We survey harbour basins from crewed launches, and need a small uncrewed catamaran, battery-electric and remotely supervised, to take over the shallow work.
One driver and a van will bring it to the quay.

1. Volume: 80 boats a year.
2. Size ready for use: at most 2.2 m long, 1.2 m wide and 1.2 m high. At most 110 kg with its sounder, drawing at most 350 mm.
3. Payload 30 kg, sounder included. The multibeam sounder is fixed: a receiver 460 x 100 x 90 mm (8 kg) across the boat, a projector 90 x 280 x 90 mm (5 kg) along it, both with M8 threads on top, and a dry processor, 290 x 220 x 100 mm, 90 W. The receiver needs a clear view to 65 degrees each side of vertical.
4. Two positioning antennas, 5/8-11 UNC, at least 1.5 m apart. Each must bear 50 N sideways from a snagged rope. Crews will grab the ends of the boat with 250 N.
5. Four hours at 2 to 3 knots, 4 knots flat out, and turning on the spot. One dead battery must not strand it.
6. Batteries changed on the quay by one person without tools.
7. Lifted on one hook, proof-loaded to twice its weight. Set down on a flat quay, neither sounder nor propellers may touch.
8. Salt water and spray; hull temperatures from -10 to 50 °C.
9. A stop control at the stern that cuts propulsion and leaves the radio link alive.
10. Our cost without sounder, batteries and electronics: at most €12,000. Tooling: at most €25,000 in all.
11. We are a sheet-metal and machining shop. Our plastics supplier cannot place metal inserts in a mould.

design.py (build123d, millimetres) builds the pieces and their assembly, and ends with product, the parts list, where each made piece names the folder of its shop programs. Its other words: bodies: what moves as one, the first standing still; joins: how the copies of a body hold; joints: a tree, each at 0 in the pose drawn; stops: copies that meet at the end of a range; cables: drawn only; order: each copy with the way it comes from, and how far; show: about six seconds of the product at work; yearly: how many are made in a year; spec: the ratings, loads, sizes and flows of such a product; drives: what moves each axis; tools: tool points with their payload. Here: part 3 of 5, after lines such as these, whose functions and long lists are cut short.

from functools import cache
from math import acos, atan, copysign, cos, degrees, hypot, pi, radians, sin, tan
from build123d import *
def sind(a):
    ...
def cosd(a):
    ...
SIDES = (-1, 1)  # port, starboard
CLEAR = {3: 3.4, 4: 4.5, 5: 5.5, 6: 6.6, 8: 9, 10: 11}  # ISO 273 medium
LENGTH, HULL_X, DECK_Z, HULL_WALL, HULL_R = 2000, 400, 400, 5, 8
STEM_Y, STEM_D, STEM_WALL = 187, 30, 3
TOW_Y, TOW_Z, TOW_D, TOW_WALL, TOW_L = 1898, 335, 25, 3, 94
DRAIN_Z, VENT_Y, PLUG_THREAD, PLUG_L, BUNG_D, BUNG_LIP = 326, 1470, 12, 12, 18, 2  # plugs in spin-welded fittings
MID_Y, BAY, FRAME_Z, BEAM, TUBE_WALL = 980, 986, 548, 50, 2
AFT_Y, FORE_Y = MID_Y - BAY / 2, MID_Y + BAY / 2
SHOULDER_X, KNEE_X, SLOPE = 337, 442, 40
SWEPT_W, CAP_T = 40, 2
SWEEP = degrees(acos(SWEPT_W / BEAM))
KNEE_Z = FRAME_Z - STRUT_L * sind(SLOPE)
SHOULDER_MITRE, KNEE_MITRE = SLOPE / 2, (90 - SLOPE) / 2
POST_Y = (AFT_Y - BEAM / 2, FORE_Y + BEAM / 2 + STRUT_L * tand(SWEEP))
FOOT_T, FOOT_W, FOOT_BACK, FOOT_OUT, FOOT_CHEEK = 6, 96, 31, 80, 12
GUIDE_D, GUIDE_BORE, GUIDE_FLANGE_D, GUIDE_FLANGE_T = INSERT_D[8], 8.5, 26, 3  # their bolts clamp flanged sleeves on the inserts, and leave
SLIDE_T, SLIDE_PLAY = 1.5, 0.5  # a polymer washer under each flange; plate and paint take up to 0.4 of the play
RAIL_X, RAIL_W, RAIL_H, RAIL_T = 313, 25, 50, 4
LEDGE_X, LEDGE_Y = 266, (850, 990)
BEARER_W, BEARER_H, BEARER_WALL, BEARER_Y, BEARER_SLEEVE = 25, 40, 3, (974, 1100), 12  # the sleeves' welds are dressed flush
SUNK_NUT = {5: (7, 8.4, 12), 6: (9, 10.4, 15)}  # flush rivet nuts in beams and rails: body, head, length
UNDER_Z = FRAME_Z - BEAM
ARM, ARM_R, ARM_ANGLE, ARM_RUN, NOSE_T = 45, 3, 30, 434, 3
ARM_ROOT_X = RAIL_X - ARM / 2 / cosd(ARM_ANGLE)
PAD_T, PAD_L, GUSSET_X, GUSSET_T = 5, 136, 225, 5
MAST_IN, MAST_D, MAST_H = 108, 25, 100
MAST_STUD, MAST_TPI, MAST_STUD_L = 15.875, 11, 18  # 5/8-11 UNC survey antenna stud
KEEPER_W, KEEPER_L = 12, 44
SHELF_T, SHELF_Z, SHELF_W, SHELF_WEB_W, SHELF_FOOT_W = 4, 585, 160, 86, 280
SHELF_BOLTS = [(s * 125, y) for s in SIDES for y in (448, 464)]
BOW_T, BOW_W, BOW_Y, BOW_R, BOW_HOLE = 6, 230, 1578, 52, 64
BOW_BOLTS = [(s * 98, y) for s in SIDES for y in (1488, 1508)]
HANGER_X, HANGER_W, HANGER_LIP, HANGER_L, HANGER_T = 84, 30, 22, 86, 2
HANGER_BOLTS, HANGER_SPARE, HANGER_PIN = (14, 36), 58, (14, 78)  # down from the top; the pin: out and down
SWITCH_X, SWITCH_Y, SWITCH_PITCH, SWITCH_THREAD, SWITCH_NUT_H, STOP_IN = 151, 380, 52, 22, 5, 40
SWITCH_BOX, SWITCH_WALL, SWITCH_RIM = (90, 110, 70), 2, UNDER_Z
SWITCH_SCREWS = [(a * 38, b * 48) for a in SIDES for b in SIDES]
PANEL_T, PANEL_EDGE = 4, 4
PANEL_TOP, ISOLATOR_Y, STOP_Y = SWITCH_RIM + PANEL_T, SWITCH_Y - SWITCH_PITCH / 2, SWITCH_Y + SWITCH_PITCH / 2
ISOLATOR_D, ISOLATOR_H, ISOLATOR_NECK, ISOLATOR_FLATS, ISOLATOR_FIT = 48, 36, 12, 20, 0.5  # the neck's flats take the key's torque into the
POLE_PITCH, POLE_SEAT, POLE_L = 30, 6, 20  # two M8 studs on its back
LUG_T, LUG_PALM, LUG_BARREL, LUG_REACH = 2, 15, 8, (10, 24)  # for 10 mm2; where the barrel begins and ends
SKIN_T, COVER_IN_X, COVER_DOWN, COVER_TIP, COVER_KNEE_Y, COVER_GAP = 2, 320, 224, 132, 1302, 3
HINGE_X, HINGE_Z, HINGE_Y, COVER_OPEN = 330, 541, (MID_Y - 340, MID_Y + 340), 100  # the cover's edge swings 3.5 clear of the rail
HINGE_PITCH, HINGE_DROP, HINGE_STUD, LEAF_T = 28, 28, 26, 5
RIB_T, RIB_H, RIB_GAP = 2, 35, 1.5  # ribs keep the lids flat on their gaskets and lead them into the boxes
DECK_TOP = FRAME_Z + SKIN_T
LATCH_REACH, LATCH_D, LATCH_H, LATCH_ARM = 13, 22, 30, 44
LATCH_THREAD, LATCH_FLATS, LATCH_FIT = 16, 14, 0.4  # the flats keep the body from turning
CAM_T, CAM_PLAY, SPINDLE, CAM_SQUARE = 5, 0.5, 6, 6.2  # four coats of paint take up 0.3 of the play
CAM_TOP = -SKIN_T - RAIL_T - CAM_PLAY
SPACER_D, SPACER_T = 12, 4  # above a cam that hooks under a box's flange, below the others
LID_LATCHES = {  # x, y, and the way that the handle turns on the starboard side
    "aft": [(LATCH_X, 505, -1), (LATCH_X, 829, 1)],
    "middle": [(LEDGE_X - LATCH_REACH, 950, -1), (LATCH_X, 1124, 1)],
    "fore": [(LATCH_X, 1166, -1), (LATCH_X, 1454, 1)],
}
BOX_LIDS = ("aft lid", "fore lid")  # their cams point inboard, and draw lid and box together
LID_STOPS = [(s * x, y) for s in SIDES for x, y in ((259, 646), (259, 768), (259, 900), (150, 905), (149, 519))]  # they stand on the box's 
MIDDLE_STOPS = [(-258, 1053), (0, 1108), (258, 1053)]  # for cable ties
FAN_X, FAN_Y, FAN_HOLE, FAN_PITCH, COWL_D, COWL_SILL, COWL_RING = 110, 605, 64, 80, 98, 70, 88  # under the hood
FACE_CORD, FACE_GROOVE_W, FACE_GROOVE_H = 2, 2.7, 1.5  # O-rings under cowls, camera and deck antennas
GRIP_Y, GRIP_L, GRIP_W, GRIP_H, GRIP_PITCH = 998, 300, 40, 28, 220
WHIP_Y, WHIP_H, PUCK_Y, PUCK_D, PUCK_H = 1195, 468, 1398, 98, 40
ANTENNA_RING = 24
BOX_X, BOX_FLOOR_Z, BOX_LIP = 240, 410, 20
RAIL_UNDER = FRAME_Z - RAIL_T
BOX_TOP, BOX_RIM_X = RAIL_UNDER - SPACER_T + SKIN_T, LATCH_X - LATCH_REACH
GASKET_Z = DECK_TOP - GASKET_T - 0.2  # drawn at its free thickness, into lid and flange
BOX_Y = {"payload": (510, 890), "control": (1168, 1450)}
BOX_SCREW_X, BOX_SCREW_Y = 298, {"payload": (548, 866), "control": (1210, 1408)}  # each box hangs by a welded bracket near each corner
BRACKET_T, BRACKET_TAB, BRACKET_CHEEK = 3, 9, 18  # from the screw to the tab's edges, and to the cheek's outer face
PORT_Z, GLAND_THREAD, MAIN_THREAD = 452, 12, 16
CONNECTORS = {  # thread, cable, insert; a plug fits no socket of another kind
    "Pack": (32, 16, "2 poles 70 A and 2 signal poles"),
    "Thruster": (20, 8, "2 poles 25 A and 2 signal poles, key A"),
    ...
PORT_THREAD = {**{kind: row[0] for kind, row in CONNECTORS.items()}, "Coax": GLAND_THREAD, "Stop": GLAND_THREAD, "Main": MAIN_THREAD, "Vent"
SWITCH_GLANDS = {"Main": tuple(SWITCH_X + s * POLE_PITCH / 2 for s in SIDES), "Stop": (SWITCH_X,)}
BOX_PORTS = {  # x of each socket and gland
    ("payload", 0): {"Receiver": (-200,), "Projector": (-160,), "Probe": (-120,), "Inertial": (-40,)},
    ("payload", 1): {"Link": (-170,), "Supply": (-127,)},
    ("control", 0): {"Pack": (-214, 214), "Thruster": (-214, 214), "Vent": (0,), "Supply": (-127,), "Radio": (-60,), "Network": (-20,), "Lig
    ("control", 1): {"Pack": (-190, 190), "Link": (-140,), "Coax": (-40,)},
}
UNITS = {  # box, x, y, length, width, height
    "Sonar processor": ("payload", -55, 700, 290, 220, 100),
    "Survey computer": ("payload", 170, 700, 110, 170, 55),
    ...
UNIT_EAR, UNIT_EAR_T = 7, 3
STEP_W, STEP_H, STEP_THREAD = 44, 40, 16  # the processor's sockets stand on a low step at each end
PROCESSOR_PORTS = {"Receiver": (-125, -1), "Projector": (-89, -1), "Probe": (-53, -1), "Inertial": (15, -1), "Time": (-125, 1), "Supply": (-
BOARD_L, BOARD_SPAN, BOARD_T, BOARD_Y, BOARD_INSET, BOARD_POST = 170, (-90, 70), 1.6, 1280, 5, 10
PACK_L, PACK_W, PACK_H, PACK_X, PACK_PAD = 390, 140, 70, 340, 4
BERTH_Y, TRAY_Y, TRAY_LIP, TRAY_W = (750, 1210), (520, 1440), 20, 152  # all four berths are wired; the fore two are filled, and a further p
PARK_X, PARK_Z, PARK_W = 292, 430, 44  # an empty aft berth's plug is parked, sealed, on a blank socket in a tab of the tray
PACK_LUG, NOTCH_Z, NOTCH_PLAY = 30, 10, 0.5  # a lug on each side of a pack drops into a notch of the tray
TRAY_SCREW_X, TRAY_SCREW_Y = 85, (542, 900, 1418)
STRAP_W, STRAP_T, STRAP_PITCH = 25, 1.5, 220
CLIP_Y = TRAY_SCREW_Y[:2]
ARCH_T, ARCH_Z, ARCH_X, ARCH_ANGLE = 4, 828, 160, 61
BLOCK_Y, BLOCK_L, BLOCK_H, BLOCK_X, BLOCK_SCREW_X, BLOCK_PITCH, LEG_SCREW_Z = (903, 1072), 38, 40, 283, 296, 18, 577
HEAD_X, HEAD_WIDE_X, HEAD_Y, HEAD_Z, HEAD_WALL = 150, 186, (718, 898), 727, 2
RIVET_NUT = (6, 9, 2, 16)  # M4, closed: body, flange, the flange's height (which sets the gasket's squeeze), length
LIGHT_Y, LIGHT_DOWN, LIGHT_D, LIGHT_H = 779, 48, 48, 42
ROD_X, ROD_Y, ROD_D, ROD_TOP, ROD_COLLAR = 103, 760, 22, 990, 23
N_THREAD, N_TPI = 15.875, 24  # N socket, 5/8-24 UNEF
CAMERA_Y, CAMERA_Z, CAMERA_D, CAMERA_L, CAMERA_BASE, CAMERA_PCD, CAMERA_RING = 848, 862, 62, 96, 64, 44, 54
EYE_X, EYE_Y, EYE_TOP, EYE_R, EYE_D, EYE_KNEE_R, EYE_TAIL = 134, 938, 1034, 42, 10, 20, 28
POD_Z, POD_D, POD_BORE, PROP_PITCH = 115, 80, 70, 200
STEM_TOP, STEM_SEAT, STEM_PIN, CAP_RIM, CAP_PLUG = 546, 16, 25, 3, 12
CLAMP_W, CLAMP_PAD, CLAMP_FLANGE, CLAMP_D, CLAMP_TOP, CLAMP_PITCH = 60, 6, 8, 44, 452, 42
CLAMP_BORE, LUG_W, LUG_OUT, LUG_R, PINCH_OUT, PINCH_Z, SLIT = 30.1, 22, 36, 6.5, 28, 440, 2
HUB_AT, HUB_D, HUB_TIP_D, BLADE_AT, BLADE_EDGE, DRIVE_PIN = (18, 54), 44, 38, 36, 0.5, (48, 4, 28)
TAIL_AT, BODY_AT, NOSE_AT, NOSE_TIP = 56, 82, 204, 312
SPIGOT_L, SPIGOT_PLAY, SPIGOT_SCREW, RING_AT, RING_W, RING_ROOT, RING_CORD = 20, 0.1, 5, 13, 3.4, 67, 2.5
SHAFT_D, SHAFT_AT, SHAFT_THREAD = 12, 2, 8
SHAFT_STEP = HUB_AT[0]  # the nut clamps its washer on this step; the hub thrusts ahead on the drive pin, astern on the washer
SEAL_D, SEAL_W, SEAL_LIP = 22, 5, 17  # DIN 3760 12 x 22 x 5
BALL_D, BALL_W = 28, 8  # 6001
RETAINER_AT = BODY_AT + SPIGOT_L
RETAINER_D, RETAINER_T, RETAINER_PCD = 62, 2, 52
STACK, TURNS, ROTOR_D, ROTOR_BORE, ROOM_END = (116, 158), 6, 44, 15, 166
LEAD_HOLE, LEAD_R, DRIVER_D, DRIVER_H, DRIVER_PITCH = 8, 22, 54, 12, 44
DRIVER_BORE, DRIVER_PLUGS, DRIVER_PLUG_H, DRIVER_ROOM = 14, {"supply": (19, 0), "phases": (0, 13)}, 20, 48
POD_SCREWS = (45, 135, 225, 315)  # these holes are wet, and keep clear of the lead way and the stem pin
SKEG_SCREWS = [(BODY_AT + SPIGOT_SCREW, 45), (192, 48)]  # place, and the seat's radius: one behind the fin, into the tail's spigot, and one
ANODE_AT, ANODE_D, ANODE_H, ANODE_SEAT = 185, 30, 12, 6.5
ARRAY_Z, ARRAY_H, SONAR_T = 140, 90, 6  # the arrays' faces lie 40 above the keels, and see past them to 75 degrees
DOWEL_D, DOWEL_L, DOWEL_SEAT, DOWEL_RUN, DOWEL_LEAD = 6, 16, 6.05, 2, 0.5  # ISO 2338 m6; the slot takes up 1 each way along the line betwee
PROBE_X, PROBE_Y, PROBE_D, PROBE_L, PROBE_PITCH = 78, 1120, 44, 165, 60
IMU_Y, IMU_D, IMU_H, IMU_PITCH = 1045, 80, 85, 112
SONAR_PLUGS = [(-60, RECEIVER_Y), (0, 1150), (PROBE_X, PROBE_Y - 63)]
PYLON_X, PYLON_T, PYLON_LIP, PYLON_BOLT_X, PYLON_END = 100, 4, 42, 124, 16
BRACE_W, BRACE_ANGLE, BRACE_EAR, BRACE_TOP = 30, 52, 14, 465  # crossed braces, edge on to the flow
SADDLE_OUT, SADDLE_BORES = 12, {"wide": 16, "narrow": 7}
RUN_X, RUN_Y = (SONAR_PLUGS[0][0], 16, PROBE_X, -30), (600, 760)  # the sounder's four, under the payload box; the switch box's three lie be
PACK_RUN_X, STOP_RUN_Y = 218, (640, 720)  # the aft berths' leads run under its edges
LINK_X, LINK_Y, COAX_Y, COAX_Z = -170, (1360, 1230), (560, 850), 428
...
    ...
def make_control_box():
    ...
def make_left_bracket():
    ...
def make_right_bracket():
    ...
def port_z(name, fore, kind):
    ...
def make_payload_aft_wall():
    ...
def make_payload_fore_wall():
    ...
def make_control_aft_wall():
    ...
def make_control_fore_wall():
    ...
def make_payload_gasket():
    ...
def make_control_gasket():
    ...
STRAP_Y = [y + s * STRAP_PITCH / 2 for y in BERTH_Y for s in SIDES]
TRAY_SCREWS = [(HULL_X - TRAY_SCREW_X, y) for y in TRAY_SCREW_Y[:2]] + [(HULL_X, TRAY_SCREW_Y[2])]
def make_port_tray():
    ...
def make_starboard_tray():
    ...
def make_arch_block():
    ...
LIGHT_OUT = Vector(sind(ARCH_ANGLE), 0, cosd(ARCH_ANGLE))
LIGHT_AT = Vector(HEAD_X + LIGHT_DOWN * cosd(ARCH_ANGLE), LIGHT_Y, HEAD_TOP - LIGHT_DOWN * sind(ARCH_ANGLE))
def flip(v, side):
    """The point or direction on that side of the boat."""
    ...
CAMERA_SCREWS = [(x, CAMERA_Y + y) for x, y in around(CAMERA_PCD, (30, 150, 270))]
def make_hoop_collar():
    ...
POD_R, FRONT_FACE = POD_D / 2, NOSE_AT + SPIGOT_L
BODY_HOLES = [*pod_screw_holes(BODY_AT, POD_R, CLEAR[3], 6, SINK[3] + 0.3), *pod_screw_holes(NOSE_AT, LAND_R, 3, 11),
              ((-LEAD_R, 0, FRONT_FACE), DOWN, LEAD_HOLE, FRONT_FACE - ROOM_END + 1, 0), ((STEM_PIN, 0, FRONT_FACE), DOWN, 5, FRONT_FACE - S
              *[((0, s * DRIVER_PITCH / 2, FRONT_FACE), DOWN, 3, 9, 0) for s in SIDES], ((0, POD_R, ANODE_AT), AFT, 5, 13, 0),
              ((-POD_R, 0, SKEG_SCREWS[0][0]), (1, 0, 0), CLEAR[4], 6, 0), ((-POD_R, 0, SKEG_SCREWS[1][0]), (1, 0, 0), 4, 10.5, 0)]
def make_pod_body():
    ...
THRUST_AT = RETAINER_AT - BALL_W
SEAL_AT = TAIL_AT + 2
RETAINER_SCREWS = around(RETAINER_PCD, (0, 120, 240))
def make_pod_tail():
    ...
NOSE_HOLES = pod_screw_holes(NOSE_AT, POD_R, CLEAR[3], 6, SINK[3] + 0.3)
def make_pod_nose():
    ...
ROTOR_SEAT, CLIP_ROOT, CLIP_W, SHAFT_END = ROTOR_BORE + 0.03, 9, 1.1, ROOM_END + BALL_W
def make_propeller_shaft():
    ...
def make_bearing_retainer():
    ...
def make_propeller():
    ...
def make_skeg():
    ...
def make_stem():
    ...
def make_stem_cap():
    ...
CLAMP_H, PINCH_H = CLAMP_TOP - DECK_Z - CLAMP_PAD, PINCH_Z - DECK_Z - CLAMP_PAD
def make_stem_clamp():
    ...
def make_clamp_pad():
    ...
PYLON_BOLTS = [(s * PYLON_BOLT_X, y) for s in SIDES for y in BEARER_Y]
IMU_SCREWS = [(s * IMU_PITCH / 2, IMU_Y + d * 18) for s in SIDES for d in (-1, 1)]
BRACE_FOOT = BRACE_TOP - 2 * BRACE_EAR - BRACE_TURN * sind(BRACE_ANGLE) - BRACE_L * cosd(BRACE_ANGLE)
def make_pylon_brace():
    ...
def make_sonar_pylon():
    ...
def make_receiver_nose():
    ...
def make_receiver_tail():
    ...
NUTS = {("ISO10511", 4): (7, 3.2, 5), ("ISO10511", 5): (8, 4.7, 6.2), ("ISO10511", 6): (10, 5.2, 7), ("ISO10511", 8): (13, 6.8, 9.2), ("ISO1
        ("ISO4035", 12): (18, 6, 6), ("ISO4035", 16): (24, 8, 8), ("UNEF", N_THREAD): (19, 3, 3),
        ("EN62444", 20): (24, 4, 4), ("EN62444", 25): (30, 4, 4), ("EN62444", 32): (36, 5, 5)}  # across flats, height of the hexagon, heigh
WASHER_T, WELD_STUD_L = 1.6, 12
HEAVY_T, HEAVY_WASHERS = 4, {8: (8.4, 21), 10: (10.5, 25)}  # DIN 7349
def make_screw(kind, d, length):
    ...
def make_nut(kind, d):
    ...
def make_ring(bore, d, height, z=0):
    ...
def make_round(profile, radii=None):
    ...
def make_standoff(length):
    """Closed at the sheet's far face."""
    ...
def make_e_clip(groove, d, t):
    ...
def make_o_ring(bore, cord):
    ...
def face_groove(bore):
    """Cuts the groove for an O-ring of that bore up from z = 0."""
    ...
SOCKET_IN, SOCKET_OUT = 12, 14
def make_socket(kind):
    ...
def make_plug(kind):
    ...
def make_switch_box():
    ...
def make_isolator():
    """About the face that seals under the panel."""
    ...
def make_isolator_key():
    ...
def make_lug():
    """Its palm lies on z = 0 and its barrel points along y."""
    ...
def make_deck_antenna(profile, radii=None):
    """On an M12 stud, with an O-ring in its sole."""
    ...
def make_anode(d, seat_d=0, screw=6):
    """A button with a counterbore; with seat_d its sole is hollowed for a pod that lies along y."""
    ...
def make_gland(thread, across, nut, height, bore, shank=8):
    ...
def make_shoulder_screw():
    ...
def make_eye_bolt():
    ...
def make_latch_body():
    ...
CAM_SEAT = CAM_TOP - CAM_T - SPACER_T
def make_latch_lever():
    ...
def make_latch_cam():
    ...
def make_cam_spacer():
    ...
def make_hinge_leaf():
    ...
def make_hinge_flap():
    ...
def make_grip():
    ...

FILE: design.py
def make_vent_cowl():
    with BuildPart() as cowl:
        neck, r, top = FAN_HOLE / 2 - 0.5, COWL_D / 2, COWL_SILL + 18
        turned([(26, -22), (neck, -22), (neck, 0), (r, 0), (r, 13), (neck, 13), (neck, COWL_SILL - 8), (r - 3, COWL_SILL - 8), (r - 3, top), (0, top), (0, top - 3), (26, top - 3)], {8: 8})
        pad(Plane.XY.offset(COWL_SILL), strip(-20, 20, -r, 0), 12, mode=Mode.SUBTRACT)
        face_groove(COWL_RING)
        for s in SIDES:
            peg((s * FAN_PITCH / 2, 0, 0), UP, 4, 11, Mode.SUBTRACT)
    return cowl.part


PLUG_H = 12


def make_case(length, width, height, ears):
    """A finned case on a base with ears, and a row of sockets on its top."""
    with BuildPart() as case:
        pad(Plane.XY, strip(-length / 2, length / 2, -width / 2, width / 2, 3), height)
        for x, y in ears:
            pad(Plane((x, y, 0)), strip(-UNIT_EAR - 1, UNIT_EAR + 1, -UNIT_EAR - 1, UNIT_EAR + 1, 3), UNIT_EAR_T, [(0, 0, CLEAR[4])])
        for k in range(6):
            x = (k - 2.5) * length / 7
            pad(Plane.XY.offset(height - 4), strip(x - length / 24, x + length / 24, 12, width), 4, mode=Mode.SUBTRACT)
        pad(Plane.XY.offset(height), strip(6 - length / 2, length / 2 - 6, -7, 7), PLUG_H)
    return case.part


def make_unit(name):
    _, x, y, *size = UNITS[name]
    return make_case(*size, [(u - x, v - y) for u, v in unit_studs(name)])


def processor_socket(kind):
    """The foot of that socket, in the processor's own frame."""
    x, end = PROCESSOR_PORTS[kind]
    return Vector(x, end * (UNITS["Sonar processor"][4] - STEP_W) / 2, STEP_H)


def make_processor():
    _, _, _, length, width, height = UNITS["Sonar processor"]
    with BuildPart() as case:
        add(make_unit("Sonar processor"))
        split(bisect_by=Plane.XY.offset(height), keep=Keep.BOTTOM)
        for s in SIDES:
            pad(Plane.XY.offset(STEP_H), strip(-length, length, s * (width / 2 - STEP_W), s * width), height, mode=Mode.SUBTRACT)
        for kind in PROCESSOR_PORTS:
            peg(processor_socket(kind), UP, STEP_THREAD, SOCKET_OUT)
    return case.part


def make_contactor():
    _, _, _, length, width, height = UNITS["Drive contactor"]
    with BuildPart() as contactor:
        ears = length / 2 + UNIT_EAR
        pad(Plane.XY, strip(-ears - 8, ears + 8, -8, 8, 3), UNIT_EAR_T, [(s * ears, 0, CLEAR[4]) for s in SIDES])
        pad(Plane.XY, strip(-length / 2, length / 2, -width / 2, width / 2, 8), height)
        for s in SIDES:
            peg((s * length / 4, 0, height), UP, 6, PLUG_H)
    return contactor.part


PACK_Y, PACK_Z, PACK_SOCKET_Z = BERTH_Y[1], DECK_Z + SKIN_T, PACK_PAD + PACK_H / 2  # the socket looks into the open end of the bay: forward, and in an aft berth aft


def make_pack():
    with BuildPart() as pack:
        pad(upright(PACK_L / 2), strip(-PACK_W / 2, PACK_W / 2, PACK_PAD, PACK_PAD + PACK_H, 6), PACK_L)
        chamfer([e for e in pack.edges() if abs(e.center().Y) > PACK_L / 2 - 1], 3)
        for s in SIDES:
            pad(Plane((0, s * (PACK_L / 2 - 25), 0)), strip(-55, 55, -8, 8, 4), PACK_PAD)
            pad(Plane((0, s * 32, PACK_PAD + PACK_H - 20)), strip(-45, 45, -20, 20, 10), 20, mode=Mode.SUBTRACT)
        pad(Plane.XY.offset(NOTCH_Z), strip(-TRAY_W / 2, TRAY_W / 2, -PACK_LUG / 2, PACK_LUG / 2, 1), TRAY_LIP)
        peg((0, PACK_L / 2, PACK_SOCKET_Z), FORWARD, PORT_THREAD["Pack"], SOCKET_OUT)
    return pack.part


def make_strap():
    x, t, low, top = TRAY_W / 2, STRAP_T, setback(90, SKIN_T) + 9.5 - SKIN_T, PACK_PAD + PACK_H
    inner = [(x - 4, low + t), (x, low + t), (x, TRAY_LIP), (PACK_W / 2, top - 3.5), (PACK_W / 2 - 3.5, top)]
    outer = [(PACK_W / 2 - 3, top + t), (PACK_W / 2 + t, top - 3), (x + t, TRAY_LIP), (x + t, low), (x - 4 - t, low), (x - 4 - t, low + 7), (x - 4, low + 7)]
    with BuildPart() as strap:  # hooked through the tray's lips
        pad(upright(STRAP_W / 2), outline([*inner, *[(-u, v) for u, v in inner[::-1]], *[(-u, v) for u, v in outer[::-1]], *outer]), STRAP_W)
        pad(Plane.XY.offset(top + t), strip(-22, 22, -STRAP_W / 2 - 3, STRAP_W / 2 + 3, 3), 8)
    return strap.part


CLIP_OUT, CLIP_BORE = 14, 8.4


def make_p_clip():
    with BuildPart() as clip:
        pad(Plane.XY, strip(-CLIP_OUT, 7, -6, 6), 2, [(0, 0, CLEAR[6])])
        peg((-CLIP_OUT, -6, CLIP_BORE / 2 + 1.5), FORWARD, CLIP_BORE + 2.8, 12)
        peg((-CLIP_OUT, -6, CLIP_BORE / 2 + 1.5), FORWARD, CLIP_BORE, 12, Mode.SUBTRACT)
    return clip.part


def make_saddle(d):
    with BuildPart() as saddle:
        pad(Plane.XY, strip(-12.5, 12.5, -12.5, 12.5, 3), 2)
        pad(Plane.XY, strip(-3, 3, -3, 3), SADDLE_OUT)
        peg((0, -3, SADDLE_OUT), FORWARD, d + 3.4, 6)
        peg((0, -3, SADDLE_OUT), FORWARD, d + 0.4, 6, Mode.SUBTRACT)
    return saddle.part


def make_deck_grommet():
    """Fills the gap between rail and lid, and reaches under the rail's flange."""
    edge, half = RAIL_W - RAIL_X - DROP_X, DROP_Y[2] - DROP_Y[1] + 8
    with BuildPart() as grommet:
        pad(upright(half), outline([(edge, SKIN_T), (edge, -RAIL_T), (edge - 10, -RAIL_T), (edge - 10, -10), (-edge - 0.8, -10), (-edge - 0.8, SKIN_T)]), 2 * half)
        for y in DROP_Y:
            peg((0, y - DROP_Y[1], SKIN_T), DOWN, 6.2, 12, Mode.SUBTRACT)
    return grommet.part


DISC_D, DISC_RIM, DISC_H, DISC_LEAD = 188, (40, 50), 66, 46


def make_disc_base():
    with BuildPart() as base:
        turned([(MAST_STUD / 2, 0), (16, 0), (20, 10), (60, 24), (DISC_D / 2 - 3, DISC_RIM[0]), (DISC_D / 2, DISC_RIM[0]), (DISC_D / 2, DISC_RIM[1]), (0, DISC_RIM[1]),
                (0, MAST_STUD_L + 3), (MAST_STUD / 2, MAST_STUD_L + 3)], {5: 2.5, 6: 3})
        peg((0, DISC_LEAD, 0), UP, 14, 24)  # TNC socket
    return base.part


def make_radome():
    r = DISC_D / 2 - 6
    with BuildPart() as dome:
        with BuildSketch(Plane.XZ):
            with BuildLine():
                Polyline((0, DISC_H), (0, DISC_RIM[1]), (r, DISC_RIM[1]))
                Spline((r, DISC_RIM[1]), (r - 10, DISC_RIM[1] + 6), (0, DISC_H), tangents=((-0.5, 1), (-1, 0)))
            make_face()
        revolve(axis=Axis.Z)
    return dome.part


def make_camera():
    z, front = CAMERA_Z - ARCH_Z + ARCH_T, 20 + CAMERA_L
    with BuildPart() as camera:
        turned([(0, 0), (CAMERA_BASE / 2, 0), (CAMERA_BASE / 2, 9), (14, 12), (11, 22), (11, z + 9), (0, z + 9)], {2: 2, 5: 4})
        peg((0, 0, z), FORWARD, 24, 24)
        peg((-17, 0, z), (1, 0, 0), 16, 34)
        barrel = [(0, 20), (CAMERA_D / 2, 20), (CAMERA_D / 2, front), (CAMERA_D / 2 - 3, front), (CAMERA_D / 2 - 3, front - 12), (12, front - 12), (10, front - 9), (0, front - 9)]
        revolve(Plane.XY.offset(z) * outline(barrel, {1: 10}), Axis((0, 0, z), FORWARD))
        for x, y in CAMERA_SCREWS:
            peg((x, y - CAMERA_Y, 0), UP, 4, 8, Mode.SUBTRACT)
        face_groove(CAMERA_RING)
    return camera.part


def make_array(size, bolts, dowels, plug, y):
    with BuildPart() as array:
        pad(Plane.XY, strip(-size[0] / 2, size[0] / 2, -size[1] / 2, size[1] / 2, 8), ARRAY_H)
        fillet(array.edges().group_by(Axis.Z)[0], 6)
        for d, places in ((8, bolts), (DOWEL_D, dowels)):
            for u, v in places:
                peg((u, v - y, ARRAY_H), DOWN, d, 2 * d, Mode.SUBTRACT)
        peg((plug[0], plug[1] - y, ARRAY_H), UP, 22, 45)
    return array.part


def make_probe():
    with BuildPart() as probe:
        peg((0, -PROBE_L / 2, -PROBE_D / 2), FORWARD, PROBE_D, PROBE_L)
        pad(Plane.XY.offset(-10), strip(-11, 11, -PROBE_L / 2, PROBE_PITCH / 2 + 10), 10)
        pad(Plane.YZ.offset(-PROBE_D), strip(PROBE_L / 2 - 38, PROBE_L / 2 - 6, -34, -10, 4), 2 * PROBE_D, mode=Mode.SUBTRACT)
        for s in SIDES:
            peg((0, s * PROBE_PITCH / 2, 0), DOWN, 5, 12, Mode.SUBTRACT)
        peg((0, SONAR_PLUGS[2][1] - PROBE_Y, 0), UP, 16, 45)
    return probe.part


def make_imu():
    with BuildPart() as imu:
        pad(Plane.XY, strip(-IMU_PITCH / 2 - 9, IMU_PITCH / 2 + 9, -28, 28, 6), 6, [(x, y - IMU_Y, CLEAR[6]) for x, y in IMU_SCREWS])
        turned([(0, 0), (IMU_D / 2, 0), (IMU_D / 2, IMU_H), (9, IMU_H), (9, IMU_H + 30), (0, IMU_H + 30)], {2: 5})
    return imu.part


def make_driver():
    with BuildPart() as driver:  # the supply comes through its middle and the phase leads through a notch, to two keyed plugs in the nose's room
        pad(Plane.XY, disc(DRIVER_D) - strip(-DRIVER_D, LEAD_HOLE / 2 + 1 - LEAD_R, -LEAD_HOLE / 2 - 1, LEAD_HOLE / 2 + 1, 4), 3, [(0, s * DRIVER_PITCH / 2, CLEAR[3]) for s in SIDES])
        pad(Plane.XY, strip(-15, 23, -17, 17, 9), DRIVER_H)
        for (x, y), turn in zip(DRIVER_PLUGS.values(), (90, 0)):
            pad(Plane.XY.offset(DRIVER_H), Pos(x, y) * Rot(0, 0, turn) * strip(-7, 7, -3, 3, {0: 2, 3: 2}), DRIVER_PLUG_H)
        peg((0, 0, 0), UP, DRIVER_BORE, DRIVER_H, Mode.SUBTRACT)
    return driver.part


def make_stator():
    r, (aft, fore) = POD_BORE / 2, STACK
    with BuildPart() as stator:
        turned([(ROTOR_D / 2 + 0.6, aft), (ROTOR_D / 2 + 2, aft), (ROTOR_D / 2 + 2, aft - TURNS), (r - 3, aft - TURNS), (r - 3, aft), (r, aft), (r, fore), (r - 3, fore),
                (r - 3, fore + TURNS), (ROTOR_D / 2 + 2, fore + TURNS), (ROTOR_D / 2 + 2, fore), (ROTOR_D / 2 + 0.6, fore)], {2: 3, 3: 3, 8: 3, 9: 3})
    return stator.part


# ---------------------------------------------------------------- places

def at(point, z=UP, x=None):
    return Plane(point, x_dir=x, z_dir=z).location


def on_slope(side, down, y, lift=0):
    """On the struts' top plane: x runs down the slope."""
    return at((side * SHOULDER_X, y, FRAME_Z), (side * sind(SLOPE), 0, cosd(SLOPE)), (side * cosd(SLOPE), 0, -sind(SLOPE))) * Pos(down, 0, lift)


def outboard(side):
    return Rot(0, 0, 90 - 90 * side)


OVER = Rot(180, 0, 0)
HULLS = [Pos(s * HULL_X, 0, 0) for s in SIDES]
BUNGS = [at((0, -BUNG_LIP, DRAIN_Z), AFT), Pos(0, VENT_Y, DECK_Z + BUNG_LIP)]
ENDS = [Pos(0, AFT_Y - BEAM, FRAME_Z), Pos(0, FORE_Y + BEAM, FRAME_Z) * Rot(0, 0, 180)]  # the beams' outer top edges; -y points away
MASTS = [end * Pos(0, MAST_IN - ARM_RUN, 0) for end in ENDS]
HANGERS = [end * upright().location * Pos(s * HANGER_X, 0, 0) for end in ENDS for s in SIDES]
HANGER_PINS = [hanger * at((-HANGER_W / 2, -HANGER_PIN[1], HANGER_PIN[0]), (-1, 0, 0)) for hanger in HANGERS]
PODS = [at((s * HULL_X, 0, POD_Z), FORWARD, UP) for s in SIDES]
CLAMPS = [hull * Pos(0, STEM_Y, DECK_Z + CLAMP_PAD) for hull in HULLS]
HINGES = [Pos(s * HINGE_X, y, HINGE_Z) * outboard(s) for s in SIDES for y in HINGE_Y]
HINGE_STUDS = [on_slope(s, HINGE_STUD, y + d * HINGE_PITCH / 2) * OVER for s in SIDES for y in HINGE_Y for d in (-1, 1)]
LATCHES = [(f"{name} lid", Pos(s * x, y, DECK_TOP) * outboard(-s), 0 if f"{name} lid" in BOX_LIDS else 180, s * way) for name, row in LID_LATCHES.items() for x, y, way in row for s in SIDES]
LATCHES += [(f"{name} cover", on_slope(s, down, y, SKIN_T) * Rot(0, 0, s * slant), 90 * s * way, -s * way)
            for s, name in zip(SIDES, ("port", "starboard")) for (down, y, slant), way in zip(COVER_LATCHES, (-1, 1))]  # panel, place, the cam's bearing, the way it opens
CAMS = [place * Pos(0, 0, CAM_TOP - SPACER_T * (panel in BOX_LIDS)) * Rot(0, 0, bearing) for panel, place, bearing, _ in LATCHES]
SPACERS = [place * Pos(0, 0, CAM_TOP - CAM_T * (panel not in BOX_LIDS)) for panel, place, _, _ in LATCHES]
ISOLATOR, STOP = Pos(SWITCH_X, ISOLATOR_Y, SWITCH_RIM), Pos(SWITCH_X, STOP_Y, PANEL_TOP)
POLES = [ISOLATOR * Pos(s * POLE_PITCH / 2, 0, -ISOLATOR_H - POLE_SEAT) * Rot(0, 180, 0) for s in SIDES]
PORTS = {kind: [(name, at((x, BOX_Y[name][fore], port_z(name, fore, kind)), FORWARD if fore else AFT, (1, 0, 0))) for (name, fore), row in BOX_PORTS.items() for x in row.get(kind, ())]
         for kind in PORT_THREAD}
PORTS["Main"] += [("switch", at((x, SWITCH_Y + SWITCH_BOX[1] / 2, PORT_Z), FORWARD, UP)) for x in SWITCH_GLANDS["Main"]]
PORTS["Stop"] += [("switch", Pos(SWITCH_X, STOP_Y, SWITCH_RIM - SWITCH_BOX[2]) * OVER)]
WALL_NUTS = {d: [(name, place * Pos(0, 0, -SKIN_T) * OVER) for kind, row in PORTS.items() if PORT_THREAD[kind] == d for name, place in row] for d in sorted(set(PORT_THREAD.values()))}
PACK_SOCKETS = [at((s * PACK_X, PACK_Y + PACK_L / 2, PACK_Z + PACK_SOCKET_Z), FORWARD) for s in SIDES]
PARKS = [at((s * PARK_X, TRAY_Y[0] - setback(90, SKIN_T), PARK_Z), AFT, (1, 0, 0)) for s in SIDES]
FOOT_SEATS = {place: DECK_Z + (GUIDE_TOP if place in GUIDES else FOOT_T + WASHER_T * (place in AFT_BOLTS)) for place in INSERTS[8]}
BRACKETS = {hand: [Pos(0, y, 0) * outboard(hand * way) for ys in BOX_SCREW_Y.values() for y, way in zip(ys, (-1, 1))] for hand in SIDES}
LEAF_SCREWS = [place * at((RAIL_X - HINGE_X, s * HINGE_PITCH / 2, -HINGE_DROP), (1, 0, 0)) for place in HINGES for s in SIDES]
POD_ANODES = [pod * at((0, POD_R, ANODE_AT), FORWARD, (1, 0, 0)) for pod in PODS]
RIBS = [at((0, y + way * RIB_IN, FRAME_Z - RIB_H / 2), (0, way, 0), (1, 0, 0)) for ys in BOX_Y.values() for y, way in zip(ys, (1, -1))]
SADDLES = {  # for thick and for thin cables
    "wide": [Pos(x, y, BOX_FLOOR_Z) * OVER for x, ys in (*[(x, RUN_Y) for x in (*RUN_X[:2], *SWITCH_GLANDS["Main"], -PACK_RUN_X, PACK_RUN_X)], (LINK_X, LINK_Y)) for y in ys],
    "narrow": [Pos(x, y, BOX_FLOOR_Z) * OVER for x, ys in (*[(x, RUN_Y) for x in RUN_X[2:]], (SWITCH_X, STOP_RUN_Y)) for y in ys] + [at((-BOX_X, y, COAX_Z), (-1, 0, 0), UP) for y in COAX_Y]}
STUDS = [(name, x, y) for name in UNITS for x, y in unit_studs(name)]
BOX_SCREWS = [(s * BOX_SCREW_X, y) for ys in BOX_SCREW_Y.values() for y in ys for s in SIDES]
BLOCKS = [Pos(0, y, 0) * outboard(s) for s in SIDES for y in BLOCK_Y]
LIGHTS = [at(flip(LIGHT_AT, s), flip(LIGHT_OUT, s)) for s in SIDES]
LID_TOP, FLOOR_TOP, BOARD_Z, RADIO_Z = ARCH_Z - ARCH_T, BOX_FLOOR_Z + SKIN_T, BOX_FLOOR_Z + BOARD_POST, HEAD_Z + HEAD_WALL
EYE = upright(EYE_Y).location * Pos(0, ARCH_Z, 0)
BRACE_BOLTS = [at((s * (PYLON_X + PYLON_T), y, z), (s, 0, 0)) for s in SIDES for y, z in zip(BEARER_Y[::s], (BRACE_TOP, BRACE_FOOT))]
PROCESSOR_AT = Vector(*UNITS["Sonar processor"][1:3], FLOOR_TOP)
GLAND_H, MAIN_GLAND_H = 50, 26


def mitre_plate(side, x, y, z, down, outside):
    return at((side * x, y, z), Vector(down).cross(Vector(FORWARD)), down) * Pos(0, 0, -CAP_T if outside else 0)


if __name__ == "__main__":
    cap = {(d, length): make_screw("ISO4762", d, length) for d, length in ((3, 8), (4, 16), (5, 14), (5, 16), (6, 12), (6, 16), (6, 30), (8, 20), (8, 25))}
    button = {(d, length): make_screw("ISO7380", d, length) for d, length in ((4, 10), (5, 12), (5, 16), (6, 12), (6, 16), (8, 60))}
    sunk = {(d, length): make_screw("ISO10642", d, length) for d, length in ((3, 12), (4, 16))}
    nut = {d: make_nut(kind, d) for kind, d in NUTS}
    washer, stud, standoff, lid_stop = make_ring(8.4, 16, WASHER_T), make_ring(0, 4, 12), make_standoff(BOARD_POST), make_standoff(DECK_TOP - BOX_TOP)
    heavy_washer = {d: make_ring(bore, outer, HEAVY_T) for d, (bore, outer) in HEAVY_WASHERS.items()}
    insert, boss, seat_bush = {d: make_hull_insert(d) for d in INSERTS}, {d: make_hull_boss(d) for d in INSERTS}, make_seat_bush()
    cover_stud = make_round([(0, 0), (4, 0), (4, 0.4), (3.25, 0.8), (2.5, 0.8), (2.5, WELD_STUD_L), (0, WELD_STUD_L)])  # with its weld collar
    lid_rib, brace, saddle = make_lid_rib(), make_pylon_brace(), {size: make_saddle(d) for size, d in SADDLE_BORES.items()}
    barrel, collar_d, collar_t, nut_l = RIVET_NUT
    rivet_nut = make_round([(2, collar_t), (collar_d / 2, collar_t), (collar_d / 2, 0), (barrel / 2, 0), (barrel / 2, -nut_l), (0, -nut_l), (0, 1 - nut_l), (2, 1 - nut_l)])
    sunk_nut = {d: make_round([(d / 2, 0), (head / 2, 0), (body / 2, (body - head) / 2), (body / 2, -length), (d / 2, -length)]) for d, (body, head, length) in SUNK_NUT.items()}
    hull_plug = make_round([(0, -PLUG_L), (PLUG_THREAD / 2, -PLUG_L), (PLUG_THREAD / 2, 0), (9, 0), (9, 3), (0, 3)], {4: 1.5})
    bung = make_round([(PLUG_THREAD / 2, 0), (13, 0), (14, -BUNG_LIP), (BUNG_D / 2, -BUNG_LIP), (BUNG_D / 2, -PLUG_L - 2), (PLUG_THREAD / 2, -PLUG_L - 2)])
    small_gland, main_gland = make_gland(GLAND_THREAD, 15, 16.7, 22, 7), make_gland(MAIN_THREAD, 19, 21, MAIN_GLAND_H, 8, 12)
    light = make_round([(0, -13), (GLAND_THREAD / 2, -13), (GLAND_THREAD / 2, 0), (LIGHT_D / 2, 0), (LIGHT_D / 2, 6), (LIGHT_D / 2 - 2, 6), (LIGHT_D / 2 - 3, LIGHT_H), (0, LIGHT_H)], {6: 19})
    pontoon, tow_sleeve, aft_strut, post, arm, gusset, keeper, ledge, bearer = (
        make_pontoon(), make_tow_sleeve(), make_aft_strut(), make_post(), make_arm(), make_gusset(), make_keeper(), make_ledge(), make_bearer())
    shoulder_plate, knee_plate, aft_foot, fore_foot, nose_plate, antenna_pad, antenna_post, hanger = (
        make_shoulder_plate(), make_knee_plate(), make_aft_foot(), make_fore_foot(), make_nose_plate(), make_antenna_pad(), make_antenna_post(), make_cable_hanger())
    pod_body, pod_tail, pod_nose, shaft, retainer, propeller, stem, stem_cap, stem_clamp, clamp_pad = (
        make_pod_body(), make_pod_tail(), make_pod_nose(), make_propeller_shaft(), make_bearing_retainer(), make_propeller(), make_stem(), make_stem_cap(), make_stem_clamp(), make_clamp_pad())
    arch_block, collar, pylon, eye_bolt, strap, p_clip, cowl = make_arch_block(), make_hoop_collar(), make_sonar_pylon(), make_eye_bolt(), make_strap(), make_p_clip(), make_vent_cowl()
    latch_body, latch_lever, latch_cam, hinge_leaf, hinge_flap = make_latch_body(), make_latch_lever(), make_latch_cam(), make_hinge_leaf(), make_hinge_flap()
    ring_nut, disc_base, radome, stator, driver, o_ring = make_ring(LATCH_THREAD, 21, 3.5), make_disc_base(), make_radome(), make_stator(), make_driver(), make_o_ring(RING_ROOT, RING_CORD)
    rotor, inner_ring, outer_ring = make_ring(ROTOR_BORE, ROTOR_D, STACK[1] - STACK[0], STACK[0]), make_ring(SHAFT_D, 17.1, BALL_W), make_ring(17.3, BALL_D, BALL_W)
    lip_seal = make_round([(SHAFT_D / 2, 0), (SEAL_D / 2, 0), (SEAL_D / 2, SEAL_W), (SEAL_D / 2 - 1.5, SEAL_W), (SEAL_D / 2 - 1.5, 1.5), (SHAFT_D / 2 + 1.5, 1.5), (SHAFT_D / 2 + 1.5, SEAL_W - 1),
                           (SHAFT_D / 2 - 0.3, SEAL_W - 1)])
    shaft_clip, pin_clip, drive_pin, dowel = make_e_clip(CLIP_ROOT, 18.5, CLIP_W), make_e_clip(4, 9, 0.7), make_ring(0, *DRIVE_PIN[1:]), make_ring(0, DOWEL_D, DOWEL_L)
    clevis = make_round([(0, 2), (4, 2), (4, 0), (2.5, 0), (2.5, -HANGER_W - 0.2), (2, -HANGER_W - 0.2), (2, -HANGER_W - 0.95), (2.5, -HANGER_W - 0.95), (2.5, -HANGER_W - 4), (0, -HANGER_W - 4)])
    stem_gland, stem_pin = make_gland(MAIN_THREAD, 19, 21, GLAND_H, 8, CAP_PLUG + CAP_RIM), make_screw("ISO4026", 5, 12)
    socket, plug = ({kind: make(kind) for kind in CONNECTORS} for make in (make_socket, make_plug))
    pack, skeg, receiver_nose, receiver_tail, shoulder_screw = make_pack(), make_skeg(), make_receiver_nose(), make_receiver_tail(), make_shoulder_screw()

    switch_nut, lug, cam_spacer, foot_sleeve, slide_washer = make_ring(SWITCH_THREAD, 29, SWITCH_NUT_H), make_lug(), make_cam_spacer(), make_foot_sleeve(), make_ring(GUIDE_D + 0.25, GUIDE_FLANGE_D, SLIDE_T)
    left_bracket, right_bracket = make_left_bracket(), make_right_bracket()
    rod_base = make_round([(0, -12), (N_THREAD / 2, -12), (N_THREAD / 2, 0), (10, 0), (10, ROD_COLLAR), (N_THREAD / 2, ROD_COLLAR), (N_THREAD / 2, ROD_COLLAR + 10), (0, ROD_COLLAR + 10)])
    rod_l = ROD_TOP - LID_TOP - ROD_COLLAR
    rod = make_round([(0, 11), (N_THREAD / 2, 11), (N_THREAD / 2, 0), (ROD_D / 2, 0), (ROD_D / 2, rod_l - 18), (ROD_D / 2 + 1, rod_l - 18), (ROD_D / 2 + 1, rod_l), (0, rod_l)], {6: 2})
    assembly = Compound(children=[
        *[hull * pontoon for hull in HULLS],  # Pontoon
        *[hull * Pos(0, TOW_Y, TOW_Z) * tow_sleeve for hull in HULLS],  # Tow sleeve
        *[hull * Pos(x, y, DECK_Z) * insert[8] for hull in HULLS for x, y in INSERTS[8]],  # Frame insert
        *[hull * Pos(x, y, DECK_Z) * insert[6] for hull in HULLS for x, y in INSERTS[6]],  # Deck insert
        *[hull * Pos(x, y, DECK_Z) * boss[8] for hull in HULLS for x, y in INSERTS[8]],  # Frame boss
        *[hull * Pos(x, y, DECK_Z) * boss[6] for hull in HULLS for x, y in INSERTS[6]],  # Deck boss
        *[hull * Pos(0, STEM_Y, DECK_Z) * make_clamp_seat() for hull in HULLS],  # Clamp seat
        *[hull * Pos(x, STEM_Y + y, DECK_Z) * seat_bush for hull in HULLS for x, y in CLAMP_SCREWS],  # Seat bush
        *[hull * place * bung for hull in HULLS for place in BUNGS],  # Hull fitting
        *[hull * BUNGS[0] * hull_plug for hull in HULLS],  # Drain plug
        *[hull * BUNGS[1] * hull_plug for hull in HULLS],  # Hull vent
        ENDS[0] * Pos(0, BEAM / 2, -BEAM / 2) * make_aft_beam(),  # Aft beam-1
        ENDS[1] * Pos(0, BEAM / 2, -BEAM / 2) * make_fore_beam(),  # Fore beam-1
        *[on_slope(s, 0, POST_Y[0], -BEAM / 2) * aft_strut for s in SIDES],  # Aft strut
        on_slope(-1, 0, FORE_Y + BEAM / 2, -BEAM / 2) * Rot(0, 0, -SWEEP) * make_port_strut(),  # Port strut-1
        on_slope(1, 0, FORE_Y + BEAM / 2, -BEAM / 2) * Rot(0, 0, SWEEP) * make_starboard_strut(),  # Starboard strut-1
        *[mitre_plate(s, SHOULDER_X, FORE_Y + BEAM / 2, FRAME_Z, (-s * sind(SHOULDER_MITRE), 0, -cosd(SHOULDER_MITRE)), s < 0) * shoulder_plate for s in SIDES],  # Shoulder plate
        *[mitre_plate(s, KNEE_X, POST_Y[1], KNEE_Z, (-s * cosd(KNEE_MITRE), 0, -sind(KNEE_MITRE)), s > 0) * knee_plate for s in SIDES],  # Knee plate
        *[at((s * (KNEE_X - BEAM / 2), y, KNEE_Z), (s, 0, 0), DOWN) * post for y in POST_Y for s in SIDES],  # Post
        *[hull * Pos(0, POST_Y[0], DECK_Z) * Rot(0, 0, 180) * aft_foot for hull in HULLS],  # Aft foot
        *[hull * Pos(0, POST_Y[1], DECK_Z) * fore_foot for hull in HULLS],  # Fore foot
        Pos(-RAIL_X, 0, FRAME_Z) * make_port_rail(),  # Port rail-1
        Pos(RAIL_X, 0, FRAME_Z) * make_starboard_rail(),  # Starboard rail-1
        *[Pos(s * LEDGE_X, sum(LEDGE_Y) / 2, RAIL_UNDER) * outboard(s) * ledge for s in SIDES],  # Ledge
        *[place * Pos(KEEPER_W + LATCH_REACH, 0, CAM_PLAY) * Rot(0, 0, 90) * keeper for place in CAMS[-4:]],  # Keeper
        *[Pos(0, y, UNDER_Z + BEARER_H / 2) * bearer for y in BEARER_Y],  # Bearer
        *[Pos(x, y, UNDER_Z) * make_bearer_sleeve() for x, y in PYLON_BOLTS],  # Bearer sleeve
        *[end * at((s * ARM_ROOT_X, 0, -ARM / 2), (0, 0, -s), (-s * sind(ARM_ANGLE), -cosd(ARM_ANGLE), 0)) * arm for end in ENDS for s in SIDES],  # Arm
        *[end * upright(-ARM_RUN).location * nose_plate for end in ENDS],  # Nose plate
        *[end * Pos(0, -ARM_RUN, -PAD_T) * antenna_pad for end in ENDS],  # Antenna pad
        *[end * Pos(s * GUSSET_X, 0, -GUSSET_T / 2) * Rot(0, 90 - 90 * s, 0) * Pos(0, 0, -GUSSET_T / 2) * gusset for end in ENDS for s in SIDES],  # Gusset
        *[hull * Pos(x, y, DECK_Z + FOOT_T) * slide_washer for hull in HULLS for x, y in GUIDES],  # Slide washer
        *[hull * Pos(x, y, DECK_Z) * foot_sleeve for hull in HULLS for x, y in GUIDES],  # Foot sleeve
        *[hull * Pos(x, y, FOOT_SEATS[x, y]) * eye_bolt for hull in HULLS for x, y in FOOT_EYES],  # Eye bolt
        *[hull * Pos(x, y, DECK_Z + FOOT_T) * washer for hull in HULLS for x, y in AFT_BOLTS],  # Foot washer
        *[hull * Pos(x, y, FOOT_SEATS[x, y]) * cap[8, 25] for hull in HULLS for x, y in FOOT_BOLTS],  # Foot bolt
        *[mast * antenna_post for mast in MASTS],  # Antenna post
        *[mast * Pos(0, 0, -PAD_T) * OVER * cap[8, 20] for mast in MASTS],  # Post screw
        *[mast * Pos(0, 0, MAST_H) * disc_base for mast in MASTS],  # Antenna base
        *[mast * Pos(0, 0, MAST_H) * radome for mast in MASTS],  # Antenna radome
        Pos(0, 0, 0) * make_stern_plate(),  # Stern plate-1
        *[Pos(x, y, FRAME_Z + SHELF_T) * button[6, 16] for x, y in SHELF_BOLTS],  # Stern plate screw
        *[Pos(x, y, FRAME_Z) * sunk_nut[6] for x, y in SHELF_BOLTS],  # Stern plate nut
        Pos(0, 0, FRAME_Z) * make_bow_plate(),  # Bow plate-1
        *[Pos(x, y, FRAME_Z + BOW_T) * button[6, 16] for x, y in BOW_BOLTS],  # Bow plate screw
        *[Pos(x, y, FRAME_Z) * sunk_nut[6] for x, y in BOW_BOLTS],  # Bow plate nut
        *[place * hanger for place in HANGERS],  # Cable hanger
        *[place * Pos(0, -y, HANGER_T) * button[5, 12] for place in HANGERS for y in HANGER_BOLTS],  # Hanger screw
        *[place * Pos(0, -y, 0) * sunk_nut[5] for place in HANGERS for y in HANGER_BOLTS],  # Hanger nut
        *[place * clevis for place in HANGER_PINS],  # Hanger pin
        *[place * Pos(0, 0, -HANGER_W - 0.92) * pin_clip for place in HANGER_PINS],  # Pin clip
        *[pod * pod_body for pod in PODS],  # Pod body
        *[pod * pod_tail for pod in PODS],  # Pod tail
        *[pod * pod_nose for pod in PODS],  # Pod nose
        *[pod * stator for pod in PODS],  # Stator
        *[pod * rotor for pod in PODS],  # Rotor
        *[pod * shaft for pod in PODS],  # Propeller shaft
        *[pod * Pos(0, 0, z) * inner_ring for pod in PODS for z in (THRUST_AT, ROOM_END)],  # Inner ring
        *[pod * Pos(0, 0, z) * outer_ring for pod in PODS for z in (THRUST_AT, ROOM_END)],  # Outer ring
        *[pod * Pos(0, 0, THRUST_AT - CLIP_W) * shaft_clip for pod in PODS],  # Shaft clip
        *[pod * Pos(0, 0, RETAINER_AT) * retainer for pod in PODS],  # Bearing retainer
        *[pod * Pos(x, y, RETAINER_AT + RETAINER_T) * cap[3, 8] for pod in PODS for x, y in RETAINER_SCREWS],  # Retainer screw
        *[pod * Pos(0, 0, SEAL_AT + k * SEAL_W) * OVER * lip_seal for pod in PODS for k in (1, 2)],  # Shaft seal
        *[pod * Pos(0, 0, z + RING_AT + RING_W / 2) * o_ring for pod in PODS for z in (BODY_AT, NOSE_AT)],  # Pod O-ring
        *[pod * at(mouth, -Vector(way)) * Pos(0, 0, -0.15) * sunk[3, 12] for pod in PODS for mouth, way, *_ in BODY_HOLES[:len(POD_SCREWS)] + NOSE_HOLES],  # Pod screw
        *[pod * Pos(0, 0, FRONT_FACE) * driver for pod in PODS],  # Motor driver
        *[pod * Pos(0, s * DRIVER_PITCH / 2, FRONT_FACE + 3) * cap[3, 8] for pod in PODS for s in SIDES],  # Driver screw
        *[pod * Pos(STEM_PIN, 0, STEM_Y + STEM_D / 2 - STEM_WALL + 12) * stem_pin for pod in PODS],  # Stem pin
        *[pod * at((0, -DRIVE_PIN[2] / 2, DRIVE_PIN[0]), FORWARD) * drive_pin for pod in PODS],  # Drive pin
        *[pod * propeller for pod in PODS],  # Propeller
        *[pod * Pos(0, 0, SHAFT_STEP - HEAVY_T) * heavy_washer[8] for pod in PODS],  # Propeller washer
        *[pod * Pos(0, 0, SHAFT_STEP - HEAVY_T) * OVER * nut[8] for pod in PODS],  # Propeller nut
        *[pod * skeg for pod in PODS],  # Skeg
        *[pod * at((-seat, 0, z), (-1, 0, 0)) * cap[4, 16] for pod in PODS for z, seat in SKEG_SCREWS],  # Skeg screw
        *[place * make_anode(ANODE_D, POD_D, 5) for place in POD_ANODES],  # Pod anode
        *[place * Pos(0, 0, ANODE_SEAT) * cap[5, 16] for place in POD_ANODES],  # Pod anode screw
        *[hull * Pos(0, STEM_Y, POD_Z + STEM_SEAT) * stem for hull in HULLS],  # Stem
        *[hull * Pos(0, STEM_Y, STEM_TOP - CAP_RIM) * stem_cap for hull in HULLS],  # Stem cap
        *[hull * Pos(0, STEM_Y, STEM_TOP) * stem_gland for hull in HULLS],  # Stem gland
        *[place * Pos(0, 0, -CLAMP_PAD) * clamp_pad for place in CLAMPS],  # Clamp pad
        *[place * stem_clamp for place in CLAMPS],  # Stem clamp
        *[place * Pos(x, y, CLAMP_FLANGE) * cap[6, 30] for place in CLAMPS for x, y in CLAMP_SCREWS],  # Clamp screw
        *[place * at((-LUG_W / 2, -PINCH_OUT, PINCH_H), (-1, 0, 0)) * cap[6, 30] for place in CLAMPS],  # Pinch screw
        *[place * at((LUG_W / 2, -PINCH_OUT, PINCH_H), (1, 0, 0), UP) * nut[6] for place in CLAMPS],  # Pinch nut
        Pos(-PACK_X, 0, DECK_Z) * make_port_tray(),  # Port tray-1
        Pos(PACK_X, 0, DECK_Z) * make_starboard_tray(),  # Starboard tray-1
        *[Pos(s * TRAY_SCREWS[1][0], TRAY_SCREWS[1][1], PACK_Z) * button[6, 12] for s in SIDES],  # Tray screw
        *[Pos(s * x, y, DECK_Z) * shoulder_screw for s in SIDES for x, y in TRAY_SCREWS[::2]],  # Shoulder screw
        *[Pos(s * (HULL_X + TRAY_SCREW_X), y, DECK_Z) * outboard(s) * p_clip for s in SIDES for y in CLIP_Y],  # Cable clip
        *[Pos(s * (HULL_X + TRAY_SCREW_X), y, DECK_Z + 2) * button[6, 12] for s in SIDES for y in CLIP_Y],  # Clip screw
        *[place * socket["Pack"] for place in PARKS],  # Parking socket
        *[place * Pos(0, 0, -SKIN_T) * OVER * nut[32] for place in PARKS],  # Parking nut
        Pos(-PACK_X, PACK_Y, PACK_Z) * pack,  # Port battery-1
        Pos(PACK_X, PACK_Y, PACK_Z) * pack,  # Starboard battery-1
        *[Pos(s * PACK_X, y, PACK_Z) * strap for s in SIDES for y in STRAP_Y[2:]],  # Battery strap
        Pos(0, 0, 0) * make_port_cover(),  # Port cover-1
        Pos(0, 0, 0) * make_starboard_cover(),  # Starboard cover-1
        *[place * hinge_leaf for place in HINGES],  # Hinge leaf
        *[place * hinge_flap for place in HINGES],  # Hinge flap
        *[place * cover_stud for place in HINGE_STUDS],  # Cover stud
        *[place * Pos(0, 0, 3) * nut[5] for place in HINGE_STUDS],  # Flap nut
        *[place * sunk_nut[5] for place in LEAF_SCREWS],  # Leaf nut
        *[place * Pos(0, 0, LEAF_T) * button[5, 16] for place in LEAF_SCREWS],  # Leaf screw
        Pos(0, 0, FRAME_Z) * make_aft_lid(),  # Aft lid-1
        Pos(0, 0, FRAME_Z) * make_middle_lid(),  # Middle lid-1
        Pos(0, 0, FRAME_Z) * make_fore_lid(),  # Fore lid-1
        *[place * lid_rib for place in RIBS],  # Lid rib
        Pos(0, 0, 0) * make_hood(),  # Hood-1
        Pos(0, 0, 0) * make_hood_back(),  # Hood back-1
        *[Pos(x, y, DECK_TOP) * OVER * lid_stop for x, y in LID_STOPS + MIDDLE_STOPS],  # Lid stop
        Pos(-FAN_X, FAN_Y, DECK_TOP) * cowl,  # Filter fan-1
        Pos(FAN_X, FAN_Y, DECK_TOP) * cowl,  # Air outlet-1
        *[Pos(x, y, FRAME_Z) * OVER * button[4, 10] for x, y in FAN_SCREWS],  # Cowl screw
        *[Pos(s * FAN_X, FAN_Y, DECK_TOP + FACE_GROOVE_H / 2) * make_o_ring(COWL_RING, FACE_CORD) for s in SIDES],  # Cowl O-ring
        Pos(0, GRIP_Y, DECK_TOP) * make_grip(),  # Lid handle-1
        *[Pos(s * GRIP_PITCH / 2, GRIP_Y, FRAME_Z) * OVER * button[5, 12] for s in SIDES],  # Handle screw
        Pos(0, WHIP_Y, DECK_TOP) * make_deck_antenna([(19, 0), (19, 8), (9, 14), (7, 24), (3, 28), (3, 50), (1.25, 54), (1.25, WHIP_H - 6), (2, WHIP_H - 5), (2, WHIP_H), (0, WHIP_H)]),  # Whip antenna-1
        Pos(0, PUCK_Y, DECK_TOP) * make_deck_antenna([(PUCK_D / 2, 0), (PUCK_D / 2 - 1, PUCK_H - 4), (20, PUCK_H), (0, PUCK_H)], {4: 18}),  # Puck antenna-1
        *[Pos(0, y, FRAME_Z) * OVER * nut[12] for y in (WHIP_Y, PUCK_Y)],  # Antenna nut
        *[Pos(0, y, DECK_TOP + FACE_GROOVE_H / 2) * make_o_ring(ANTENNA_RING, FACE_CORD) for y in (WHIP_Y, PUCK_Y)],  # Antenna O-ring
        *[place * latch_body for _, place, _, _ in LATCHES],  # Latch body
        *[place * latch_lever for _, place, _, _ in LATCHES],  # Latch lever
        *[place * Pos(0, 0, -SKIN_T) * OVER * ring_nut for _, place, _, _ in LATCHES],  # Latch ring
        *[place * latch_cam for place in CAMS],  # Latch cam
        *[place * cam_spacer for place in SPACERS],  # Cam spacer
        *[place * Pos(0, 0, CAM_SEAT) * OVER * nut[6] for _, place, _, _ in LATCHES],  # Cam nut
        Pos(0, 0, 0) * make_payload_box(),  # Payload box-1
        Pos(0, BOX_Y["payload"][0], 0) * make_payload_aft_wall(),  # Payload aft wall-1
        Pos(0, BOX_Y["payload"][1], 0) * Rot(0, 0, 180) * make_payload_fore_wall(),  # Payload fore wall-1
        Pos(0, 0, 0) * make_control_box(),  # Control box-1
        Pos(0, BOX_Y["control"][0], 0) * make_control_aft_wall(),  # Control aft wall-1
        Pos(0, BOX_Y["control"][1], 0) * Rot(0, 0, 180) * make_control_fore_wall(),  # Control fore wall-1
        Pos(0, 0, GASKET_Z) * make_payload_gasket(),  # Payload gasket-1
        Pos(0, 0, GASKET_Z) * make_control_gasket(),  # Control gasket-1
        *[place * left_bracket for place in BRACKETS[-1]],  # Left bracket
        *[place * right_bracket for place in BRACKETS[1]],  # Right bracket
        *[Pos(x, y, FRAME_Z) * sunk[4, 16] for x, y in BOX_SCREWS],  # Box screw
        *[Pos(x, y, RAIL_UNDER - BRACKET_T) * OVER * nut[4] for x, y in BOX_SCREWS],  # Box nut
        *[place * saddle["wide"] for place in SADDLES["wide"]],  # Wide saddle
        *[place * saddle["narrow"] for place in SADDLES["narrow"]],  # Narrow saddle
        Pos(DROP_X, DROP_Y[1], FRAME_Z) * make_deck_grommet(),  # Deck grommet-1
        *[place * socket["Pack"] for _, place in PORTS["Pack"]],  # Pack socket
        *[place * socket["Thruster"] for _, place in PORTS["Thruster"]],  # Thruster socket
        *[place * socket["Link"] for _, place in PORTS["Link"]],  # Link socket
        *[place * socket["Projector"] for _, place in PORTS["Projector"]],  # Projector socket
        *[place * socket["Receiver"] for _, place in PORTS["Receiver"]],  # Receiver socket
        *[place * socket["Supply"] for _, place in PORTS["Supply"]],  # Supply socket
        *[place * socket["Inertial"] for _, place in PORTS["Inertial"]],  # Inertial socket
        *[place * socket["Radio"] for _, place in PORTS["Radio"]],  # Radio socket
        *[place * socket["Network"] for _, place in PORTS["Network"]],  # Network socket
        *[place * socket["Light"] for _, place in PORTS["Light"]],  # Light socket
        *[place * socket["Probe"] for _, place in PORTS["Probe"]],  # Probe socket
        *[place * plug["Pack"] for place in [place for _, place in PORTS["Pack"]] + PACK_SOCKETS + PARKS],  # Pack plug
        *[place * plug["Thruster"] for _, place in PORTS["Thruster"]],  # Thruster plug
        *[place * plug["Link"] for _, place in PORTS["Link"]],  # Link plug
        *[place * plug["Projector"] for _, place in PORTS["Projector"]],  # Projector plug
        *[place * plug["Receiver"] for _, place in PORTS["Receiver"]],  # Receiver plug
        *[place * plug["Supply"] for _, place in PORTS["Supply"]],  # Supply plug
        *[place * plug["Inertial"] for _, place in PORTS["Inertial"]],  # Inertial plug
        *[place * plug["Radio"] for _, place in PORTS["Radio"]],  # Radio plug
        *[place * plug["Network"] for _, place in PORTS["Network"]],  # Network plug
        *[place * plug["Light"] for _, place in PORTS["Light"]],  # Light plug
        *[place * plug["Probe"] for _, place in PORTS["Probe"]],  # Probe plug
        *[place * small_gland for _, place in PORTS["Coax"]],  # Coax gland
        *[place * small_gland for _, place in PORTS["Stop"]],  # Stop gland
        *[place * main_gland for _, place in PORTS["Main"]],  # Main gland
        PORTS["Vent"][0][1] * hull_plug,  # Box vent-1
        *[place * nut[12] for _, place in WALL_NUTS[12]],  # Wall nut M12
        *[place * nut[16] for _, place in WALL_NUTS[16]],  # Wall nut M16
        *[place * nut[20] for _, place in WALL_NUTS[20]],  # Wall nut M20
        *[place * nut[25] for _, place in WALL_NUTS[25]],  # Wall nut M25
        *[place * nut[32] for _, place in WALL_NUTS[32]],  # Wall nut M32
        Pos(0, 0, SWITCH_RIM) * make_switch_panel(),  # Switch panel-1
        Pos(SWITCH_X, SWITCH_Y, SWITCH_RIM) * make_switch_box(),  # Switch box-1
        *[Pos(SWITCH_X + x, SWITCH_Y + y, PANEL_TOP) * button[4, 10] for x, y in SWITCH_SCREWS],  # Switch box screw
        ISOLATOR * make_isolator(),  # Battery isolator-1
        ISOLATOR * Pos(0, 0, ISOLATOR_NECK) * make_isolator_key(),  # Isolator key-1
        *[place * lug for place in POLES],  # Cable lug
        *[place * Pos(0, 0, LUG_T) * nut[8] for place in POLES],  # Pole nut

        STOP * make_round([(0, -STOP_IN), (SWITCH_THREAD / 2, -STOP_IN), (SWITCH_THREAD / 2, 0), (15, 0), (15, 8), (9, 8), (9, 16), (20, 16), (20, 30), (0, 30)], {8: 8}),  # Stop button-1
        *[place * switch_nut for place in (ISOLATOR * Pos(0, 0, PANEL_T), STOP * Pos(0, 0, -PANEL_T) * OVER)],  # Switch nut
        *[Pos(x, y, BOX_FLOOR_Z) * stud for _, x, y in STUDS],  # Floor stud
        *[Pos(x, y, FLOOR_TOP + UNIT_EAR_T) * nut[4] for _, x, y in STUDS],  # Unit nut
        Pos(PROCESSOR_AT) * make_processor(),  # Sonar processor-1
        *[Pos(PROCESSOR_AT + processor_socket(kind)) * plug["Supply"] for kind in PROCESSOR_PORTS],  # Processor plug
        Pos(*UNITS["Survey computer"][1:3], FLOOR_TOP) * make_unit("Survey computer"),  # Survey computer-1
        Pos(*UNITS["Vehicle computer"][1:3], FLOOR_TOP) * make_unit("Vehicle computer"),  # Vehicle computer-1
        Pos(*UNITS["Positioning receiver"][1:3], FLOOR_TOP) * make_unit("Positioning receiver"),  # Positioning receiver-1
        Pos(*UNITS["Converter 24 V"][1:3], FLOOR_TOP) * make_unit("Converter 24 V"),  # Converter 24 V-1
        Pos(*UNITS["Converter 12 V"][1:3], FLOOR_TOP) * make_unit("Converter 12 V"),  # Converter 12 V-1
        Pos(*UNITS["Ethernet switch"][1:3], FLOOR_TOP) * make_unit("Ethernet switch"),  # Ethernet switch-1
